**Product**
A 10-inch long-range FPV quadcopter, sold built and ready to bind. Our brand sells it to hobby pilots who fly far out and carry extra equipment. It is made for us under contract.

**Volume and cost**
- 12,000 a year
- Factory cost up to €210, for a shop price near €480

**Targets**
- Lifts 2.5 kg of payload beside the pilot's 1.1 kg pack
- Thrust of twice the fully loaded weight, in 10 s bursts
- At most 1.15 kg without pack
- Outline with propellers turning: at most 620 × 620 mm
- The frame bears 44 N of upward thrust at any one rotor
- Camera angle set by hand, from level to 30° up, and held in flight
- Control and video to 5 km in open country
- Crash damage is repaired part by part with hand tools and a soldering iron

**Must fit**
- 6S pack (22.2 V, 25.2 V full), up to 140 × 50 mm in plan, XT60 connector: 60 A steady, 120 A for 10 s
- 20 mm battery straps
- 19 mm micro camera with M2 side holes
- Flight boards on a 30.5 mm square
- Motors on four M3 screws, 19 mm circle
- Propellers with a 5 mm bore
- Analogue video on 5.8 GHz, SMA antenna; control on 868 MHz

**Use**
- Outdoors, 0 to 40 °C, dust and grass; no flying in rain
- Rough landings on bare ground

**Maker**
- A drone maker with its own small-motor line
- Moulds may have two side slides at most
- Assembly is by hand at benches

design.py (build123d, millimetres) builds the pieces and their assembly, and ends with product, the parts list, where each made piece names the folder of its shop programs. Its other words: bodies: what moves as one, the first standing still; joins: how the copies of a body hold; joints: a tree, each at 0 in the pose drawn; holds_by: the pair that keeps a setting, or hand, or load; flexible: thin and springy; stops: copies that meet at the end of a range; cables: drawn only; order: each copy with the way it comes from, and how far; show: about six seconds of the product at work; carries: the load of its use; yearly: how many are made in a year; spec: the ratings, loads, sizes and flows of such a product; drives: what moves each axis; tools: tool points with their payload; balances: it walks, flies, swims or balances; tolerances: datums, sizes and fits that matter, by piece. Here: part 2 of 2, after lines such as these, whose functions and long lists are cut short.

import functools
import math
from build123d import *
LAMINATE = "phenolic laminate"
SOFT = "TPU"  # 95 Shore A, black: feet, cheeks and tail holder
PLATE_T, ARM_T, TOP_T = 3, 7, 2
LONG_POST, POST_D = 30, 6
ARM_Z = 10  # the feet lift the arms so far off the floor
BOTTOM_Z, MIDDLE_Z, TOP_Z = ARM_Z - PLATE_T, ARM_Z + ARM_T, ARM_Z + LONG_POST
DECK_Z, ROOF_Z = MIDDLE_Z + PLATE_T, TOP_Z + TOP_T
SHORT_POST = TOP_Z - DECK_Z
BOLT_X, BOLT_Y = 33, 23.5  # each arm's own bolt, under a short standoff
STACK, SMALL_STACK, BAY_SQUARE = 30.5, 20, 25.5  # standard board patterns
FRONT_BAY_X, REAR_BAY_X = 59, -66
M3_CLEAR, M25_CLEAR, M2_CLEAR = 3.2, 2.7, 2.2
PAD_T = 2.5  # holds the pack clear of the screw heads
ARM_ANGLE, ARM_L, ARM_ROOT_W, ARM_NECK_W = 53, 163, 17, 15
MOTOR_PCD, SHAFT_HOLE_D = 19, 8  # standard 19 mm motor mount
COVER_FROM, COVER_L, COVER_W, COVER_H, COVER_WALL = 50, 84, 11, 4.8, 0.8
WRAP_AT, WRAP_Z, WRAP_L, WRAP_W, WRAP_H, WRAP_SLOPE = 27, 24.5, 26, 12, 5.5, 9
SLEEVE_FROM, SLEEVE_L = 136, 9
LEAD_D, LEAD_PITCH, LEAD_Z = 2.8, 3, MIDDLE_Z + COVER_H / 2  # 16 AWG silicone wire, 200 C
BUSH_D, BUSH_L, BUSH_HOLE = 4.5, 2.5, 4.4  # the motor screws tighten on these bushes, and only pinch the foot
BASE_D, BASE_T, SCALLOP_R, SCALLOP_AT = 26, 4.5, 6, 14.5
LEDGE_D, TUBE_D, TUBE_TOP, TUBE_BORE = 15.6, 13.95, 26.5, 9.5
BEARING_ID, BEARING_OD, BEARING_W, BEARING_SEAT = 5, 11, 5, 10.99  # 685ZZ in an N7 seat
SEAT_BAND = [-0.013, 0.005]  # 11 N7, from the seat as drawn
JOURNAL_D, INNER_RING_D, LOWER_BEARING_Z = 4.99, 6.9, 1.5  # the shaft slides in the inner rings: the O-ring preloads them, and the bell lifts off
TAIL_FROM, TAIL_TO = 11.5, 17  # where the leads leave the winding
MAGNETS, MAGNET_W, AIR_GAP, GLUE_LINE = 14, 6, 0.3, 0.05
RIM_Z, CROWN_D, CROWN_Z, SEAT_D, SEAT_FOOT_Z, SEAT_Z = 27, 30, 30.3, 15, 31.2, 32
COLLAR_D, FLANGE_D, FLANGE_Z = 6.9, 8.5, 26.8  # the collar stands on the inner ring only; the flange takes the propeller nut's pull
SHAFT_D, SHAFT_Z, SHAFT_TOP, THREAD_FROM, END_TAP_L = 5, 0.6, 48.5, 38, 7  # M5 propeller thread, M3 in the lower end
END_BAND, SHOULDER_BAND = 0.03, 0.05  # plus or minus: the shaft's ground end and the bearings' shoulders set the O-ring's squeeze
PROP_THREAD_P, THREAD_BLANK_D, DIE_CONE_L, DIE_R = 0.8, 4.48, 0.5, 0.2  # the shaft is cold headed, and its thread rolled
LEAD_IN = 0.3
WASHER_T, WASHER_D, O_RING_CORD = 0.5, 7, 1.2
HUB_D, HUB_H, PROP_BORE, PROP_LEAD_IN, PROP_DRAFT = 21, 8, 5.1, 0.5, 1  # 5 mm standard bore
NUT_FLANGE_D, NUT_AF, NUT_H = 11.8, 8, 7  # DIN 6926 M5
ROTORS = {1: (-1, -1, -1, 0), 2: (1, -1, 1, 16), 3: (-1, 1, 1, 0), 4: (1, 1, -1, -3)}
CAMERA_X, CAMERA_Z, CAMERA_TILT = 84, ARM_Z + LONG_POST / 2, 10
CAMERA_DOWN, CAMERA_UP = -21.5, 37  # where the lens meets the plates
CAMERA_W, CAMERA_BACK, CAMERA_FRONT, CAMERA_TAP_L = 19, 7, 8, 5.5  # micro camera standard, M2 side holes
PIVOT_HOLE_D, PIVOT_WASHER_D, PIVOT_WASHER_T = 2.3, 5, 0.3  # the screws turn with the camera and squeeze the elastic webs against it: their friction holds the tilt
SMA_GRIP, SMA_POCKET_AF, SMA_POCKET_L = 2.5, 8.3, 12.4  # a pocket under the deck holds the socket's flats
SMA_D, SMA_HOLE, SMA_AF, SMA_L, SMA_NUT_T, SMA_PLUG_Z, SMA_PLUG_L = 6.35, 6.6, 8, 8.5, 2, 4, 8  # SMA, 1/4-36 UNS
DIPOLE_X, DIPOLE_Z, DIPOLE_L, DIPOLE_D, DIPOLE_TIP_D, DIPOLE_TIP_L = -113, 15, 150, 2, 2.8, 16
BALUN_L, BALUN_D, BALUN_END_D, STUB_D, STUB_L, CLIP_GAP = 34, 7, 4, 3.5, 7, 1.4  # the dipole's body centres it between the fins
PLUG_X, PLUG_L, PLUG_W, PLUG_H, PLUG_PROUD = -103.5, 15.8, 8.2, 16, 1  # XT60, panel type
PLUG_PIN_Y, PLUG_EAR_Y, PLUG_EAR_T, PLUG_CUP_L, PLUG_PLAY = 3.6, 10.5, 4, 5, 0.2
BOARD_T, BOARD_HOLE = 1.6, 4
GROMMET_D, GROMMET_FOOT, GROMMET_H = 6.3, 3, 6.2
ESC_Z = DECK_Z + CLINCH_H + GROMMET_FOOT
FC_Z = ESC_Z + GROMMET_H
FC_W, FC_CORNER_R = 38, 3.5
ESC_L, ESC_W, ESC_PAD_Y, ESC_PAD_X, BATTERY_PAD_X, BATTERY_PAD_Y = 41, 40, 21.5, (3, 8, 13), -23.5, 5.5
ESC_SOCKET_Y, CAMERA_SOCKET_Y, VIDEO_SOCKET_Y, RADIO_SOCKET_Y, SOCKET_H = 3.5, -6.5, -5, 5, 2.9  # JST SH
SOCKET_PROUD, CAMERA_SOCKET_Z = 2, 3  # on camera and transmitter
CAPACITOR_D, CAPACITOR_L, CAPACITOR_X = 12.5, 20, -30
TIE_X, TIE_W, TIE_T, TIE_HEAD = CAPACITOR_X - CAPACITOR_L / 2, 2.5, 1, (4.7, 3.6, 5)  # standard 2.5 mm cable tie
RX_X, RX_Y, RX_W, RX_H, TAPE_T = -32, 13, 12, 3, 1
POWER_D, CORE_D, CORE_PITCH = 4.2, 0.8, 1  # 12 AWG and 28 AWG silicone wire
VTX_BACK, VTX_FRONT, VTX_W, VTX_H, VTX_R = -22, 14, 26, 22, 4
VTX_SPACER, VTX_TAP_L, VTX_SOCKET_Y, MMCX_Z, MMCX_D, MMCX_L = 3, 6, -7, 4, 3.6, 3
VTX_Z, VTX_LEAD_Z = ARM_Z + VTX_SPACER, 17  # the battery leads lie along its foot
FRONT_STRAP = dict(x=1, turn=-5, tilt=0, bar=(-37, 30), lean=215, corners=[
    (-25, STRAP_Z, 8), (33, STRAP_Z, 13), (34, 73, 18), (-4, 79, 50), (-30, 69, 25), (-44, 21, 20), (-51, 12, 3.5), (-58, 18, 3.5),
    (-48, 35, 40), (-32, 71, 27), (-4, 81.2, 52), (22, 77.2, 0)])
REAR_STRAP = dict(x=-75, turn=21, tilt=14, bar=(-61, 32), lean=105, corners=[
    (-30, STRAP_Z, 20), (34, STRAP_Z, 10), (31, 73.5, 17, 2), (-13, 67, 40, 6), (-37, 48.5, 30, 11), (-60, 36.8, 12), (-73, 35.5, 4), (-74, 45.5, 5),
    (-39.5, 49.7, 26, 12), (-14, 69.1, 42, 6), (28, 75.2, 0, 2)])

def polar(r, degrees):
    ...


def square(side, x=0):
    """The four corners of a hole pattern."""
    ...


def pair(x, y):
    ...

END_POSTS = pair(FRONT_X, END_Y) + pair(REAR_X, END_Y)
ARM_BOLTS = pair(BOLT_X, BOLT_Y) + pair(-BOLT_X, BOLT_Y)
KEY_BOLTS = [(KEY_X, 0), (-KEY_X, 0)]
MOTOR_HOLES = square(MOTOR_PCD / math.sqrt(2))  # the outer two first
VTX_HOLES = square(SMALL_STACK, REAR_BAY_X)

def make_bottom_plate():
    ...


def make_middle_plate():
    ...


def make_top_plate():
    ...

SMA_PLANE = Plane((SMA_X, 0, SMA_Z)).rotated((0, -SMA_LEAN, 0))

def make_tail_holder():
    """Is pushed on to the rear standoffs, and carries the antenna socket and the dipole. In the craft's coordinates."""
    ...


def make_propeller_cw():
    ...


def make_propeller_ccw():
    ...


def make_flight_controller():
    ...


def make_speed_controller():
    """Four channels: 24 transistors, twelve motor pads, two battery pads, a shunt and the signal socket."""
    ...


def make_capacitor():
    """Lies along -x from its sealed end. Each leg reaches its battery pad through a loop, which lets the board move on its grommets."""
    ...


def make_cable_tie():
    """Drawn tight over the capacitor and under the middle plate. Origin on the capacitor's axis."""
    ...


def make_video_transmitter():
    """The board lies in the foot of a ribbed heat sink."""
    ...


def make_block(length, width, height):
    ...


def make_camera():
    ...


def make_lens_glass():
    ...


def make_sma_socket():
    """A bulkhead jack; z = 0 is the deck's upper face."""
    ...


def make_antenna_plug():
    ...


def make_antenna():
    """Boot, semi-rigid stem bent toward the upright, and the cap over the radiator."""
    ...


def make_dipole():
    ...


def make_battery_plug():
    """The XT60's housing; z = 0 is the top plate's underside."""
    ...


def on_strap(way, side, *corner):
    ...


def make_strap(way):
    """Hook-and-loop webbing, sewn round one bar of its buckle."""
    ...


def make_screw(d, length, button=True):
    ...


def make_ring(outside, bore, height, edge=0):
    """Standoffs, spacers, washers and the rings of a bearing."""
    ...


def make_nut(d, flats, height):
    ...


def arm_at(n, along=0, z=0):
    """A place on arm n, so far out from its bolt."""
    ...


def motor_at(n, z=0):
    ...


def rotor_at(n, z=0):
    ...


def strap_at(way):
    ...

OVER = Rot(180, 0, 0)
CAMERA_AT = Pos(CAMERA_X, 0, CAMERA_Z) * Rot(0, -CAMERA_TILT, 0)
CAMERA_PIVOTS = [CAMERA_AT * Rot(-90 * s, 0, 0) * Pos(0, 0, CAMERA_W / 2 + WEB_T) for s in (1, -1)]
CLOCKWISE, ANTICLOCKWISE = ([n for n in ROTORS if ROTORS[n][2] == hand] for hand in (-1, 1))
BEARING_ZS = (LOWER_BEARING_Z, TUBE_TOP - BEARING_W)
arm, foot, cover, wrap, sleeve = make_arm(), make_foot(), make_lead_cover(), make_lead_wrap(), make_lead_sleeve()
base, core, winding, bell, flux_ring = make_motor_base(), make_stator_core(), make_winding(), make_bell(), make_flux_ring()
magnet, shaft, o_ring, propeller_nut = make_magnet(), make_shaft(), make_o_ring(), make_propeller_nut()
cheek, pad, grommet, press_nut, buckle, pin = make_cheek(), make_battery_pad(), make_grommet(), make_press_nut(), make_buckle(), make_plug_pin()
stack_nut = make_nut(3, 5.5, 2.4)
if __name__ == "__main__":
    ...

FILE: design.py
    assembly = Compound(children=[
        Pos(0, 0, BOTTOM_Z) * make_bottom_plate(),  # Bottom plate-1
        Pos(0, 0, MIDDLE_Z) * make_middle_plate(),  # Middle plate-1
        Pos(0, 0, TOP_Z) * make_top_plate(),  # Top plate-1
        *[(arm_at(n, 0, ARM_Z) if ROTORS[n][0] == ROTORS[n][1] else arm_at(n, 0, MIDDLE_Z) * OVER) * arm for n in ROTORS],  # Arm
        *[Pos(x, y, DECK_Z) * press_nut for x, y in KEY_BOLTS + square(STACK)],  # Press nut
        *[Pos(x, y, ARM_Z) * make_ring(POST_D, 3, LONG_POST) for x, y in END_POSTS],  # Long standoff
        *[Pos(x, y, DECK_Z) * make_ring(POST_D, 3, SHORT_POST) for x, y in ARM_BOLTS],  # Short standoff
        *[Pos(x, y, BOTTOM_Z) * OVER * make_screw(3, 20) for x, y in ARM_BOLTS],  # Arm bolt
        *[Pos(x, y, BOTTOM_Z) * OVER * make_screw(3, 16) for x, y in KEY_BOLTS],  # Centre bolt
        *[Pos(x, y, BOTTOM_Z) * OVER * make_screw(3, 8) for x, y in END_POSTS],  # Plate screw
        *[Pos(x, y, ROOF_Z) * make_screw(3, 8) for x, y in END_POSTS + ARM_BOLTS],  # Plate screw
        *[Pos(0, 0, z) * turn * pad for z, turn in ((ROOF_Z, Rot()), (ROOF_Z + PAD_T, OVER))],  # Battery pad
        *[arm_at(n, ARM_L, ARM_Z) * foot for n in ROTORS],  # Foot
        *[arm_at(n, COVER_FROM, MIDDLE_Z) * cover for n in ROTORS],  # Lead cover
        *[arm_at(n, WRAP_AT, WRAP_Z) * Rot(0, WRAP_SLOPE, 0) * wrap for n in ROTORS],  # Lead wrap
        *[arm_at(n, SLEEVE_FROM, LEAD_Z) * sleeve for n in ROTORS],  # Lead sleeve
        *[motor_at(n) * base for n in ROTORS],  # Motor base
        *[motor_at(n) * core for n in ROTORS],  # Stator core
        *[motor_at(n) * winding for n in ROTORS],  # Stator winding
        *[motor_at(n, z) * make_ring(BEARING_OD, INNER_RING_D + 0.2, BEARING_W, 0.2) for n in ROTORS for z in BEARING_ZS],  # Bearing outer ring
        *[motor_at(n, z) * make_ring(INNER_RING_D, BEARING_ID, BEARING_W, 0.2) for n in ROTORS for z in BEARING_ZS],  # Bearing inner ring
        *[rotor_at(n) * bell for n in ROTORS],  # Bell
        *[rotor_at(n) * flux_ring for n in ROTORS],  # Flux ring
        *[rotor_at(n) * Rot(0, 0, 360 * k / MAGNETS) * magnet for n in ROTORS for k in range(MAGNETS)],  # Magnet
        *[rotor_at(n) * shaft for n in ROTORS],  # Shaft
        *[rotor_at(n, (SHAFT_Z + LOWER_BEARING_Z) / 2) * o_ring for n in ROTORS],  # Shaft O-ring
        *[rotor_at(n, SHAFT_Z - WASHER_T) * make_ring(WASHER_D, M3_CLEAR, WASHER_T) for n in ROTORS],  # Shaft washer
        *[rotor_at(n, SHAFT_Z - WASHER_T) * OVER * make_screw(3, 6) for n in ROTORS],  # Shaft screw
        *[motor_at(n, -ARM_T - BUSH_L) * Pos(x, y) * make_ring(BUSH_D, M3_CLEAR, BUSH_L) for n in ROTORS for x, y in MOTOR_HOLES[:2]],  # Foot bush
        *[motor_at(n, -ARM_T - BUSH_L) * Pos(x, y) * OVER * make_screw(3, 14) for n in ROTORS for x, y in MOTOR_HOLES[:2]],  # Foot screw
        *[motor_at(n, -ARM_T) * Pos(x, y) * OVER * make_screw(3, 12) for n in ROTORS for x, y in MOTOR_HOLES[2:]],  # Motor screw
        *[rotor_at(n, SEAT_Z) * make_propeller_cw() for n in CLOCKWISE],  # Propeller CW
        *[rotor_at(n, SEAT_Z) * make_propeller_ccw() for n in ANTICLOCKWISE],  # Propeller CCW
        *[rotor_at(n, SEAT_Z + HUB_H) * propeller_nut for n in ROTORS],  # Propeller nut
        *[Pos(x, y, MIDDLE_Z) * OVER * make_screw(3, 20, False) for x, y in square(STACK)],  # Stack screw
        *[Pos(x, y, z - GROMMET_FOOT) * grommet for z in (ESC_Z, FC_Z) for x, y in square(STACK)],  # Grommet
        *[Pos(x, y, FC_Z - GROMMET_FOOT + GROMMET_H) * stack_nut for x, y in square(STACK)],  # Stack nut
        Pos(0, 0, ESC_Z) * make_speed_controller(),  # Speed controller-1
        Pos(0, 0, FC_Z) * make_flight_controller(),  # Flight controller-1
        Pos(CAPACITOR_X, 0, DECK_Z + CAPACITOR_D / 2) * make_capacitor(),  # Capacitor-1
        Pos(TIE_X, 0, DECK_Z + CAPACITOR_D / 2) * make_cable_tie(),  # Cable tie-1
        Pos(RX_X, RX_Y, DECK_Z) * make_block(RX_W - 1, RX_W - 1, TAPE_T),  # Foam tape-1
        Pos(RX_X, RX_Y, DECK_Z + TAPE_T) * make_block(RX_W, RX_W, RX_H),  # Receiver-1
        Pos(REAR_BAY_X, 0, VTX_Z) * make_video_transmitter(),  # Video transmitter-1
        *[Pos(x, y, ARM_Z) * make_ring(4, M2_CLEAR, VTX_SPACER) for x, y in VTX_HOLES],  # Transmitter spacer
        *[Pos(x, y, BOTTOM_Z) * OVER * make_screw(2, 10, False) for x, y in VTX_HOLES],  # Transmitter screw
        *[Pos(CAMERA_X, 0, CAMERA_Z) * turn * cheek for turn in (Rot(), OVER)],  # Cheek
        CAMERA_AT * make_camera(),  # Camera-1
        CAMERA_AT * make_lens_glass(),  # Camera lens-1
        *[place * make_ring(PIVOT_WASHER_D, M2_CLEAR, PIVOT_WASHER_T) for place in CAMERA_PIVOTS],  # Camera washer
        *[place * Pos(0, 0, PIVOT_WASHER_T) * make_screw(2, 8, False) for place in CAMERA_PIVOTS],  # Camera screw
        make_tail_holder(),  # Tail holder-1
        SMA_PLANE.location * make_sma_socket(),  # Antenna socket-1
        SMA_PLANE.location * make_nut(SMA_D, SMA_AF, SMA_NUT_T),  # Socket nut-1
        SMA_PLANE.location * make_antenna_plug(),  # Antenna plug-1
        SMA_PLANE.location * make_antenna(),  # Video antenna-1
        Pos(DIPOLE_X, 0, DIPOLE_Z) * make_dipole(),  # Dipole-1
        Pos(PLUG_X, 0, TOP_Z) * make_battery_plug(),  # Battery plug-1
        *[Pos(x, y, TOP_Z) * pin for x, y in pair(PLUG_X, PLUG_PIN_Y)],  # Plug pin
        *[Pos(x, y, ROOF_Z) * make_screw(2.5, 6) for x, y in pair(PLUG_X, PLUG_EAR_Y)],  # Plug screw
        strap_at(FRONT_STRAP) * make_strap(FRONT_STRAP),  # Front strap-1
        strap_at(REAR_STRAP) * make_strap(REAR_STRAP),  # Rear strap-1
        *[strap_at(way) * Pos(on_strap(way, 0, *way["bar"])) * Rot(way["lean"], 0, 0) * buckle for way in (FRONT_STRAP, REAR_STRAP)],  # Buckle
    ])


# ======== The product
def xyz(v):
    return [round(c, 3) for c in v]


def copies(name, *numbers):
    return [f"{name}-{k}" for k in numbers]


def of_rotor(name, n, each=1):
    """The copies of a piece that belong to rotor n."""
    return copies(name, *range((n - 1) * each + 1, n * each + 1))


def first(name, count):
    return copies(name, *range(1, count + 1))


def propeller_of(n):
    return f"Propeller CW-{CLOCKWISE.index(n) + 1}" if n in CLOCKWISE else f"Propeller CCW-{ANTICLOCKWISE.index(n) + 1}"


def thread(male, d, pitch, start, end):
    return {"male": male, "d": d, "pitch": pitch, "from": list(start), "to": list(end)}


def made(folder, material, finish, **more):
    return {"folder": folder, "material": material, "finish": finish, **more}


def bought(name, material, finish, grams, *threads):
    return {"bought": name, "material": material, "finish": finish, "grams": grams, **({"threads": list(threads)} if threads else {})}


def put(names, way=None, travel=None, **more):
    return {"put": names if isinstance(names, list) else [names], **({"from": xyz(way), "travel": travel} if way else {}), **more}


def cable(d, finish, *points):
    """points: place and direction, and the body if it isn't the frame."""
    return {"d": d, "finish": finish, "through": [[p[2] if len(p) > 2 else "frame", xyz(p[0]), xyz(Vector(p[1]).normalized())] for p in points]}


def lead(colours, *points):
    """Signal wires side by side along y, at the pitch of their plug."""
    return [cable(CORE_D, colour, *((Vector(at) + Vector(0, (k - (len(colours) - 1) / 2) * CORE_PITCH), *more) for at, *more in points)) for k, colour in enumerate(colours)]


def stack_loop(angle):
    """A point of the half circle from the speed controller's socket up to the flight controller's."""
    r = GROMMET_H / 2
    return (ESC_L / 2 - 0.4 + polar(r, angle).X, ESC_SOCKET_Y, SOCKET_Z - r + polar(r, angle).Y), polar(1, angle + 90).rotate(Axis.X, 90)


def motor_lead(n, k):
    """Lead k (0: from the pad nearest the arm) passes the short standoff, and runs through wrap, cover and sleeve."""
    sx, sy = ROTORS[n][:2]

    def at(u, v, z, du=1, dv=0, dz=0):
        p = Vector(u, v, z).rotate(Axis.Z, ARM_ANGLE) + Vector(BOLT_X, BOLT_Y)
        way = Vector(du, dv, dz).rotate(Axis.Z, ARM_ANGLE)
        return (sx * p.X, sy * p.Y, p.Z), (sx * way.X, sy * way.Y, way.Z)

    v, z, drop = (k - 1) * LEAD_PITCH, ESC_Z + BOARD_T + LEAD_D / 2, math.tan(math.radians(WRAP_SLOPE))
    pad = (sx * ESC_PAD_X[2 - k], sy * ESC_PAD_Y, z), (sx * polar(1, 15 + 20 * k).X, sy * polar(1, 15 + 20 * k).Y, 0)
    return cable(LEAD_D, "black rubber", pad, at(0, 8 + 1.1 * v, z, 1, -0.36),
                 at(WRAP_AT - WRAP_L / 2, v, WRAP_Z + drop * WRAP_L / 2, dz=-drop), at(WRAP_AT + WRAP_L / 2, v, WRAP_Z - drop * WRAP_L / 2, dz=-drop),
                 at(COVER_FROM + 1, v, LEAD_Z), at(COVER_FROM + COVER_L, v, LEAD_Z), at(ARM_L - TAIL_TO, v, LEAD_Z))


def power_lead(side, finish):
    z, cup = ESC_Z + BOARD_T + POWER_D / 2, ROOF_Z + PLUG_PROUD - PLUG_H - PLUG_CUP_L / 2
    beside, back = side * (VTX_W + POWER_D + 0.4) / 2, REAR_BAY_X + VTX_BACK
    return cable(POWER_D, finish, ((BATTERY_PAD_X, side * (BATTERY_PAD_Y + 1), z), (-1, side * 0.7, 0)), ((-40, side * 14, z - 1.5), (-1, side * 0.2, -0.3)),
                 ((REAR_BAY_X, beside, VTX_LEAD_Z), (-1, 0, 0)), ((back + VTX_R + 1, beside, VTX_LEAD_Z), (-1, 0, 0)),
                 ((back - 5, side * 11, VTX_LEAD_Z + 2.5), (-1, -side * 0.8, 0.5)), ((PLUG_X + 2, side * (PLUG_PIN_Y + 0.8), cup), (-1, -side * 0.7, 0.6)))


def motor_steps(n):
    """A motor is built aside, and screwed on whole with its foot."""
    outer, inner = of_rotor("Bearing outer ring", n, 2), of_rotor("Bearing inner ring", n, 2)
    return [
        # Once its glue has set, the rotor is balanced to G6.3 (0.2 g mm) with dabs of epoxy inside the flux ring's lip
        {"group": f"rotor {n}", "steps": [put(f"Bell-{n}"), put(f"Shaft-{n}", BELOW, 30), put(f"Flux ring-{n}", BELOW, 30), put(of_rotor("Magnet", n, MAGNETS), BELOW, 25)]},
        {"group": f"motor {n}", "steps": [
            put(f"Motor base-{n}"), put([outer[0], inner[0]], BELOW, 10), put([outer[1], inner[1]], ABOVE, 10),
            put([f"Stator core-{n}", f"Stator winding-{n}"], ABOVE, 30), put(f"@rotor {n}", ABOVE, 30),
            put(f"Shaft O-ring-{n}", BELOW, 5), put(f"Shaft washer-{n}", BELOW, 5), put(f"Shaft screw-{n}", BELOW, 10)]},
        put(f"@motor {n}", ABOVE, 15), put(of_rotor("Motor screw", n, 2), BELOW, 15),
        {"group": f"foot {n}", "steps": [put(f"Foot-{n}"), put(of_rotor("Foot bush", n, 2), ABOVE, 12)]},
        put(f"@foot {n}", BELOW, 15), put(of_rotor("Foot screw", n, 2), BELOW, 25)]


ABOVE, BELOW, LEFT, RIGHT = (0, 0, 1), (0, 0, -1), (0, 1, 0), (0, -1, 0)
CARBON, BLACK, RED, YELLOW, WHITE = "#2b2b2d plastic", "#1c1c1e plastic", "#b3201a plastic", "#c8961e plastic", "#c8c8c8 plastic"
STATOR = "wound brushless motor stator 3115, 12 slots, 900 KV, 25.2 V 80 A, with three 16 AWG silicone leads"
CAMERA = "analogue FPV micro camera 19 mm, 2.1 mm lens, 5 to 30 V 0.6 W"
ANTENNA = "5.8 GHz circularly polarised antenna, 180 mm, SMA plug"
XT60 = "XT60 panel plug, male, 60 A, 120 A for 10 s, with M2.5 inserts"
STRAP = "hook-and-loop battery strap 20 mm with steel buckle"
SMA_PITCH = 0.706
SOCKET_MOUTH, SOCKET_Z = FC_W / 2 - 0.7, FC_Z + BOARD_T + SOCKET_H / 2
TORQUE_CONSTANT, RATED_AMPS, BURST_AMPS, TOP_RPM = 0.0106, 60, 70, 13500  # N m/A at 900 rpm/V; one channel; under the propeller
THRUST, PAYLOAD, BATTERY = 44, 2.5, 1.1  # N a rotor at its top speed; kg; kg of the pilot's pack
CAMERA_TAIL = (CAMERA_AT * Pos(-CAMERA_BACK - SOCKET_PROUD, 0, CAMERA_SOCKET_Z)).position

product = {
    "name": "10-inch long-range FPV quadcopter",
    "yearly": 12000,
    "balances": True,
    "pieces": {
        "Bottom plate": made("bottom_plate", LAMINATE, CARBON),
        "Middle plate": made("middle_plate", LAMINATE, CARBON),
        "Top plate": made("top_plate", LAMINATE, CARBON),
        "Arm": made("arm", LAMINATE, CARBON),
        "Foot": made("foot", SOFT, BLACK),
        "Cheek": made("cheek", SOFT, BLACK),
        "Tail holder": made("tail_holder", SOFT, BLACK),
        "Battery pad": made("battery_pad", "rubber EPDM", "black rubber"),
        "Lead cover": made("lead_cover", "PC", BLACK),
        "Motor base": made("motor_base", "aluminium 7075-T6", "black anodised", threads=[thread(False, 3, 0.5, (x, y, 0), (x, y, BASE_T)) for x, y in MOTOR_HOLES]),
        "Bell": made("bell", "aluminium 7075-T6", "black anodised"),
        "Flux ring": made("flux_ring", "structural steel S355", "black paint"),
        "Shaft": made("shaft", "stainless steel 420", "stainless steel", threads=[
            thread(True, SHAFT_D, PROP_THREAD_P, (0, 0, THREAD_FROM), (0, 0, SHAFT_TOP)), thread(False, 3, 0.5, (0, 0, SHAFT_Z), (0, 0, SHAFT_Z + END_TAP_L))]),
        "Propeller CW": made("propeller_cw", "PA6-GF30", "#36373b plastic"),
        "Propeller CCW": made("propeller_ccw", "PA6-GF30", "#36373b plastic"),
        "Flight controller": made("flight_controller", "FR4", BLACK),
        "Stator core": bought(STATOR, "silicon steel", "blackened steel", 31),
        "Stator winding": bought(STATOR, "copper", "copper", 24),
        "Magnet": bought("arc magnet N52H, 15 x 6 x 1.2", "neodymium", "nickel", 0.8),
        "Bearing outer ring": {"bought": "BEARING 685"},
        "Bearing inner ring": {"bought": "BEARING 685"},
        "Shaft O-ring": {"bought": "ORING 5x1.2"},
        "Shaft washer": {"bought": "ISO7089 M3"},
        "Shaft screw": {"bought": "ISO7380 M3x6"},
        "Propeller nut": bought("flanged nylon-insert lock nut M5, DIN 6926", "steel", "blackened steel", 2.2, thread(False, SHAFT_D, PROP_THREAD_P, (0, 0, 0), (0, 0, NUT_H))),
        "Foot bush": bought("brass spacer sleeve M3 x 2.5, bore 3.2, outside 4.5", "brass", "nickel", 0.17),
        "Foot screw": {"bought": "ISO7380 M3x14", "finish": "blackened steel"},  # black, so that it isn't taken for the shorter one
        "Motor screw": {"bought": "ISO7380 M3x12", "finish": "stainless steel"},
        "Arm bolt": {"bought": "ISO7380 M3x20", "finish": "stainless steel"},
        "Centre bolt": {"bought": "ISO7380 M3x16", "finish": "stainless steel"},
        "Plate screw": {"bought": "ISO7380 M3x8", "finish": "stainless steel"},
        "Stack screw": {"bought": "ISO4762 M3x20", "finish": "blackened steel"},
        "Transmitter screw": {"bought": "ISO4762 M2x10", "finish": "stainless steel"},
        "Camera screw": {"bought": "ISO4762 M2x8", "finish": "blackened steel"},
        "Camera washer": {"bought": "ISO7089 M2", "finish": "blackened steel"},
        "Plug screw": {"bought": "ISO7380 M2.5x6", "finish": "stainless steel"},
        "Press nut": {"bought": "CLINCH M3"},  # in laminate its shank is knurled
        "Stack nut": bought("nylon hexagon nut M3", "PA6", BLACK, 0.06, thread(False, 3, 0.5, (0, 0, 0), (0, 0, 2.4))),
        "Long standoff": bought("aluminium round spacer M3 x 30, threaded, outside 6", "aluminium", "black anodised", 1.8, thread(False, 3, 0.5, (0, 0, 0), (0, 0, LONG_POST))),
        "Short standoff": bought("aluminium round spacer M3 x 20, threaded, outside 6", "aluminium", "black anodised", 1.2, thread(False, 3, 0.5, (0, 0, 0), (0, 0, SHORT_POST))),
        "Transmitter spacer": bought("nylon spacer sleeve M2 x 3", "PA6", BLACK, 0.03),
        "Grommet": bought("silicone damping grommet M3 for a 4 mm board hole", "silicone", "black rubber", 0.12),
        "Speed controller": bought("4-in-1 brushless speed controller 60 A a channel, 70 A burst, 6S 25.2 V, with current sensor", "FR4", BLACK, 21.5),
        "Capacitor": bought("low-ESR electrolytic capacitor 1000 uF 35 V, 12.5 x 20, legs sleeved", "aluminium", BLACK, 4),
        "Cable tie": {**bought("cable tie 2.5 x 100, nylon, 80 N", "PA6", BLACK, 0.3), "flexible": True},
        "Video transmitter": bought("5.8 GHz analogue video transmitter, 2.5 W output, 7 to 28 V, in a ribbed heat sink 36 x 26 x 22", "aluminium", "black anodised", 32,
                                    *(thread(False, 2, 0.4, (x, y, 0), (x, y, VTX_TAP_L)) for x, y in square(SMALL_STACK))),
        "Receiver": bought("868 MHz radio receiver in shrink sleeve, 5 V 0.5 W", "FR4", BLACK, 0.8),
        "Foam tape": bought("double-sided foam tape 11 x 11 x 1", "foam", BLACK, 0.05),
        "Camera": bought(CAMERA, "ABS", BLACK, 8, *(thread(False, 2, 0.4, (0, s * CAMERA_W / 2, 0), (0, s * (CAMERA_W / 2 - CAMERA_TAP_L), 0)) for s in (1, -1))),
        "Camera lens": bought(CAMERA, "glass", "clear", 1),
        "Antenna socket": bought("SMA bulkhead jack with RG178 pigtail to MMCX", "brass", "gold", 3.5, thread(True, SMA_D, SMA_PITCH, (0, 0, -SMA_GRIP), (0, 0, SMA_L))),
        "Socket nut": bought("SMA panel nut 1/4-36", "brass", "gold", 0.4, thread(False, SMA_D, SMA_PITCH, (0, 0, 0), (0, 0, SMA_NUT_T))),
        "Antenna plug": bought(ANTENNA, "brass", "gold", 3, thread(False, SMA_D, SMA_PITCH, (0, 0, SMA_PLUG_Z), (0, 0, SMA_L))),
        "Video antenna": bought(ANTENNA, "PC-ABS", BLACK, 11),
        "Dipole": bought("868 MHz T dipole antenna, 150 mm, with coaxial lead", "TPE", BLACK, 3.5),
        "Battery plug": bought(XT60, "PA6", BLACK, 2.5, *(thread(False, 2.5, 0.45, (x, y, 0), (x, y, -PLUG_EAR_T)) for x, y in pair(0, PLUG_EAR_Y))),
        "Plug pin": bought(XT60, "brass", "gold", 1.4),
        "Front strap": bought(STRAP, "fabric", "#1b1b1a plastic", 7),
        "Rear strap": bought(STRAP, "fabric", "#1b1b1a plastic", 7),
        "Buckle": bought(STRAP, "steel", "chrome", 1.6),
        "Lead wrap": bought("cloth harness tape 9 mm", "fabric", "#2e2f31 plastic", 0.6),
        "Lead sleeve": bought("heat-shrink sleeve 8 mm", "rubber", "black rubber", 0.15),
    },
    "bodies": {
        "frame": ["Bottom plate-1"],
        **{f"rotor {n}": [*(f"{p}-{n}" for p in ("Bell", "Flux ring", "Shaft", "Shaft O-ring", "Shaft washer", "Shaft screw", "Propeller nut")), propeller_of(n),
                          *of_rotor("Magnet", n, MAGNETS), *of_rotor("Bearing inner ring", n, 2)] for n in ROTORS},
        "camera": ["Camera-1", "Camera lens-1", *first("Camera screw", 2), *first("Camera washer", 2)],
    },
    # All other screws into metal take medium thread lock too, and the propeller nuts lock by their nylon ring
    "joins": [
        *([nut, "Middle plate-1", "press"] for nut in first("Press nut", 6)),
        *([pad, "Top plate-1", "glue"] for pad in first("Battery pad", 2)),
        *([f"{a}-{n}", f"{b}-{n}", how] for n in ROTORS for a, b, how in (
            ("Lead cover", "Arm", "glue"), ("Stator core", "Motor base", "glue"), ("Shaft", "Bell", "press"), ("Flux ring", "Bell", "press"))),
        *([f"Shaft screw-{n}", f"Shaft-{n}", "glue"] for n in ROTORS),  # thread lock
        *([screw, "Camera-1", "glue"] for screw in first("Camera screw", 2)),  # thread lock, in the camera's brass inserts
        *([ring, f"Motor base-{n}", "press"] for n in ROTORS for ring in of_rotor("Bearing outer ring", n, 2)),
        *([bush, f"Foot-{n}", "press"] for n in ROTORS for bush in of_rotor("Foot bush", n, 2)),
        ["Cheek-1", "Long standoff-1", "press"], ["Cheek-2", "Long standoff-2", "press"],
        *(["Tail holder-1", post, "press"] for post in copies("Long standoff", 3, 4)),
        *([magnet, f"Flux ring-{n}", "glue"] for n in ROTORS for magnet in of_rotor("Magnet", n, MAGNETS)),
        ["Capacitor-1", "Speed controller-1", "solder"], ["Camera lens-1", "Camera-1", "glue"],
        ["Cable tie-1", "Capacitor-1", "tie"], ["Cable tie-1", "Middle plate-1", "tie"],
        ["Foam tape-1", "Middle plate-1", "glue"], ["Receiver-1", "Foam tape-1", "glue"],
        ["Dipole-1", "Tail holder-1", "snap"],
        ["Front strap-1", "Top plate-1", "tie"], ["Rear strap-1", "Top plate-1", "tie"],  # looped round the plate and closed by hook and loop
    ],
    "joints": [
        *({"name": f"rotor {n}", "type": "hinge", "on": "frame", "moves": f"rotor {n}", "at": xyz(motor_at(n, TUBE_TOP / 2).position), "axis": [0, 0, ROTORS[n][2]]} for n in ROTORS),
        {"name": "camera tilt", "type": "hinge", "on": "frame", "moves": "camera", "at": [CAMERA_X, 0, CAMERA_Z], "axis": [0, -1, 0],
         "range": [CAMERA_DOWN - CAMERA_TILT, CAMERA_UP - CAMERA_TILT], "holds_by": ["Cheek-1", "Camera-1"]},
    ],
    "stops": [{"joint": "camera tilt", "at": at - CAMERA_TILT, "between": ["Camera-1", plate]} for at, plate in ((CAMERA_DOWN, "Bottom plate-1"), (CAMERA_UP, "Top plate-1"))],
    # The speed controller sets the torque: the motor alone would give 0.9 N m at 85 A
    "drives": [{"joint": f"rotor {n}", "by": [f"Stator core-{n}", f"Flux ring-{n}"], "rated": round(TORQUE_CONSTANT * RATED_AMPS, 2),
                "peak": round(TORQUE_CONSTANT * BURST_AMPS, 2), "speed": TOP_RPM * 6, "brake": False} for n in ROTORS],
    "tools": [{"on": "Top plate-1", "at": [0, 0, ROOF_Z], "payload_kg": PAYLOAD}],
    "carries": [{"on": first("Battery pad", 2), "newtons": round(9.81 * (PAYLOAD + BATTERY))}],

    # Supply rails
    #   22.2 V (25.2 V full), 60 A, and 120 A for 10 s: the pilot's 6S pack, XT60, two 12 AWG leads, speed controller and capacitor
    #     Hover takes 12 A, and 35 A with full payload. By the current sensor, the firmware holds the sum of the four channels
    #     to 120 A (100 N of thrust) for 10 s in a minute, and to a root mean square of 60 A; any one channel may take its full current within that
    #   22.2 V, 0.5 A of the plug's 1 A: speed controller to flight controller, in the eight-wire lead; a suppressor there clamps from 29 V
    #   9 V, 0.9 A, from a 2 A converter for 36 V on the flight controller: video transmitter
    #   5 V, 0.5 A, from a second one: camera, and the 4.5 V rail
    #   4.5 V, 0.35 A, through one diode from 5 V or another from USB, so that neither feeds back: receiver and the 3.3 V regulator
    #   3.3 V, 0.25 A of 0.6, on the flight controller: processor, gyro, barometer, log memory, display chip
    # Motors 1 to 4: one 60 A channel each, three 16 AWG leads; DShot commands, current and telemetry in the eight-wire lead
    #   The leads lie in the propeller's wash: a cover sheds 8 W at 60 A and 11 W at 70 A, and stays 50 K over the air at most
    # Camera: three wires to the display chip. Transmitter: four wires, and a pigtail to the SMA socket
    # Receiver: four wires to UART 1, in a five-way plug that can't enter the transmitter's 9 V socket, and a coaxial lead to the dipole
    # No brakes, encoders or fuse. The radio's disarm switch, or loss of the link, stops the motors; the XT60 isolates
    "cables": [
        *(motor_lead(n, k) for n in ROTORS for k in range(3)),
        power_lead(-1, RED), power_lead(1, "black rubber"),
        *lead([RED, BLACK, *[WHITE] * 6], *(stack_loop(angle) for angle in range(-90, 91, 45)), ((SOCKET_MOUTH, ESC_SOCKET_Y, SOCKET_Z), (-1, 0, 0))),
        *lead([RED, BLACK, YELLOW], ((SOCKET_MOUTH, CAMERA_SOCKET_Y, SOCKET_Z), (1, 0, 0)), ((28, 2, 35), (1, 1.6, 0)), ((43, 11, 31), (1, 0.1, -0.5)),
              ((62, 9, 23), (1, -0.5, 0)),  # slack for the tilt
              (CAMERA_TAIL, polar(1, CAMERA_TILT).rotate(Axis.X, 90), "camera")),
        *lead([WHITE, YELLOW, BLACK, RED], ((-SOCKET_MOUTH, VIDEO_SOCKET_Y, SOCKET_Z), (-1, 0, 0)), ((CAPACITOR_X, VIDEO_SOCKET_Y - 1, SOCKET_Z + 1), (-1, -0.1, 0)),
              ((REAR_BAY_X + VTX_FRONT + SOCKET_PROUD, VTX_SOCKET_Y, VTX_Z + VTX_H - SOCKET_H / 2), (-1, 0, 0))),
        *lead([WHITE, YELLOW, BLACK, RED], ((-SOCKET_MOUTH, RADIO_SOCKET_Y + CORE_PITCH / 2, SOCKET_Z), (-1, 0, 0)), ((-26.5, RX_Y - 1, SOCKET_Z), (-1, 1, -0.3)),
              ((RX_X + 1, RX_Y + 4, DECK_Z + TAPE_T + RX_H), (0, 0, -1))),
        cable(1.1, "black rubber", ((RX_X - RX_W / 2, RX_Y - 4, DECK_Z + TAPE_T + RX_H / 2), (-1, 0, 0)), ((-44, 8.5, 22), (-1, -0.1, -0.2)), ((-49, 7.5, 16.5), (-0.2, 0, -1)),
              *(((x, 7.2, ARM_Z + VTX_SPACER / 2), (-1, 0, 0)) for x in (-55, -86)), ((DIPOLE_X + STUB_L, 0, DIPOLE_Z), (-1, 0, 0))),
        cable(1.8, "#a0714f plastic", (SMA_PLANE.from_local_coords((0, 0, -SMA_GRIP - 7)), -SMA_PLANE.z_dir), ((-104, 0, 19.5), (1, 0, -0.45)),
              ((REAR_BAY_X + VTX_BACK - MMCX_L, 0, VTX_Z + MMCX_Z), (1, 0, 0))),
    ],
    "order": [
        # The bottom plate lies in a nest that holds its screws by their heads and props the arms' tips; the screws pilot what is laid over them
        put("Bottom plate-1"), put(first("Arm bolt", 4), BELOW, 25),
        *(put(name, ABOVE, 20) for name in first("Arm", 4)),
        {"group": "deck", "steps": [put("Middle plate-1"), put(first("Press nut", 6), ABOVE, 5), put(first("Stack screw", 4), BELOW, 25)]},
        put("@deck", ABOVE, 15), put(first("Short standoff", 4), ABOVE, 25), put(first("Centre bolt", 2), BELOW, 20),
        put(first("Plate screw", 4), BELOW, 12), put(first("Long standoff", 4), ABOVE, 35),
        put(first("Transmitter screw", 4), BELOW, 14), put(first("Transmitter spacer", 4), ABOVE, 10), put("Video transmitter-1", ABOVE, 35),
        *(step for n in ROTORS for step in motor_steps(n)),
        put(first("Lead sleeve", 4), in_place="threaded"), put(first("Lead cover", 4), ABOVE, 10), put(first("Lead wrap", 4), in_place="wound"),
        # The leads are threaded through each cover before it is stuck down; wraps and sleeves grip the leads, which are only drawn
        {"group": "power stage", "steps": [put("Speed controller-1"), put(first("Grommet", 4), BELOW, 8), put("Capacitor-1", ABOVE, 15)]},
        put("@power stage", ABOVE, 25), put("Cable tie-1", in_place="tied"),
        put("Foam tape-1", ABOVE, 25), put("Receiver-1", ABOVE, 25),
        {"group": "controller", "steps": [put("Flight controller-1"), put(copies("Grommet", 5, 6, 7, 8), BELOW, 8)]},
        put("@controller", ABOVE, 20), put(first("Stack nut", 4), ABOVE, 10),
        {"group": "nose", "steps": [put(["Camera-1", "Camera lens-1"]), put("Cheek-1", LEFT, 10), put("Cheek-2", RIGHT, 10),
                                    put("Camera washer-1", LEFT, 10), put("Camera washer-2", RIGHT, 10), put("Camera screw-1", LEFT, 15), put("Camera screw-2", RIGHT, 15)]},
        put("@nose", ABOVE, 35),
        {"group": "tail", "steps": [put("Tail holder-1"), put("Antenna socket-1", -SMA_PLANE.z_dir, 12), put("Socket nut-1", SMA_PLANE.z_dir, 12), put("Dipole-1", BELOW, 10)]},
        put("@tail", ABOVE, 35),
        {"group": "roof", "steps": [put("Top plate-1"), put(["Battery plug-1", *first("Plug pin", 2)], BELOW, 8), put(first("Plug screw", 2), ABOVE, 10), put(first("Battery pad", 2), ABOVE, 5)]},
        put("@roof", ABOVE, 25), put(copies("Plate screw", *range(5, 13)), ABOVE, 12),
        put(first("Buckle", 2), RIGHT, 20), put("Front strap-1", in_place="threaded"), put("Rear strap-1", in_place="threaded"),  # each buckle comes sewn to its strap
        put(["Antenna plug-1", "Video antenna-1"], SMA_PLANE.z_dir, 12),
        put([propeller_of(n) for n in ROTORS], ABOVE, 25), put(first("Propeller nut", 4), ABOVE, 12),
    ],
    "tolerances": {
        "Shaft": {"datums": [[COLLAR_D / 2 - LEAD_IN, 0, TUBE_TOP], [JOURNAL_D / 2, 0, TUBE_TOP / 2]],
                  "features": [{"at": [JOURNAL_D / 2 - 2 * LEAD_IN, 0, SHAFT_Z], "place": END_BAND}]},
        "Motor base": {"datums": [[LEDGE_D / 2, 0, 0], [TUBE_D / 2, 0, TUBE_TOP / 2]], "features": [
            *({"at": [BEARING_SEAT / 2, 0, z + BEARING_W / 2], "size": SEAT_BAND} for z in BEARING_ZS),
            *({"at": [TUBE_BORE / 2 + LEAD_IN, 0, z], "place": SHOULDER_BAND} for z in (LOWER_BEARING_Z + BEARING_W, TUBE_TOP - BEARING_W))]},
    },
    "show": [
        {"move": {"camera tilt": CAMERA_UP - CAMERA_TILT}, "seconds": 1},
        {"move": {f"rotor {n}": 360 for n in ROTORS}, "seconds": 1.5},
        {"move": {f"rotor {n}": 2880 for n in ROTORS}, "seconds": 3, "steady": True},
        {"move": {"camera tilt": 0}, "seconds": 0.5},
    ],
    "spec": {
        "grams": 950,
        "volts": 22.2,
        "loads": [{"on": f"Motor base-{n}", "newtons": THRUST, "way": list(ABOVE), "at": xyz(motor_at(n, TUBE_TOP).position)} for n in (1, 2)],  # the left side is alike
        "mates": [["Motor base-1", f"PCD {MOTOR_PCD}"], ["Flight controller-1", f"holes {STACK}"]],
    },
}
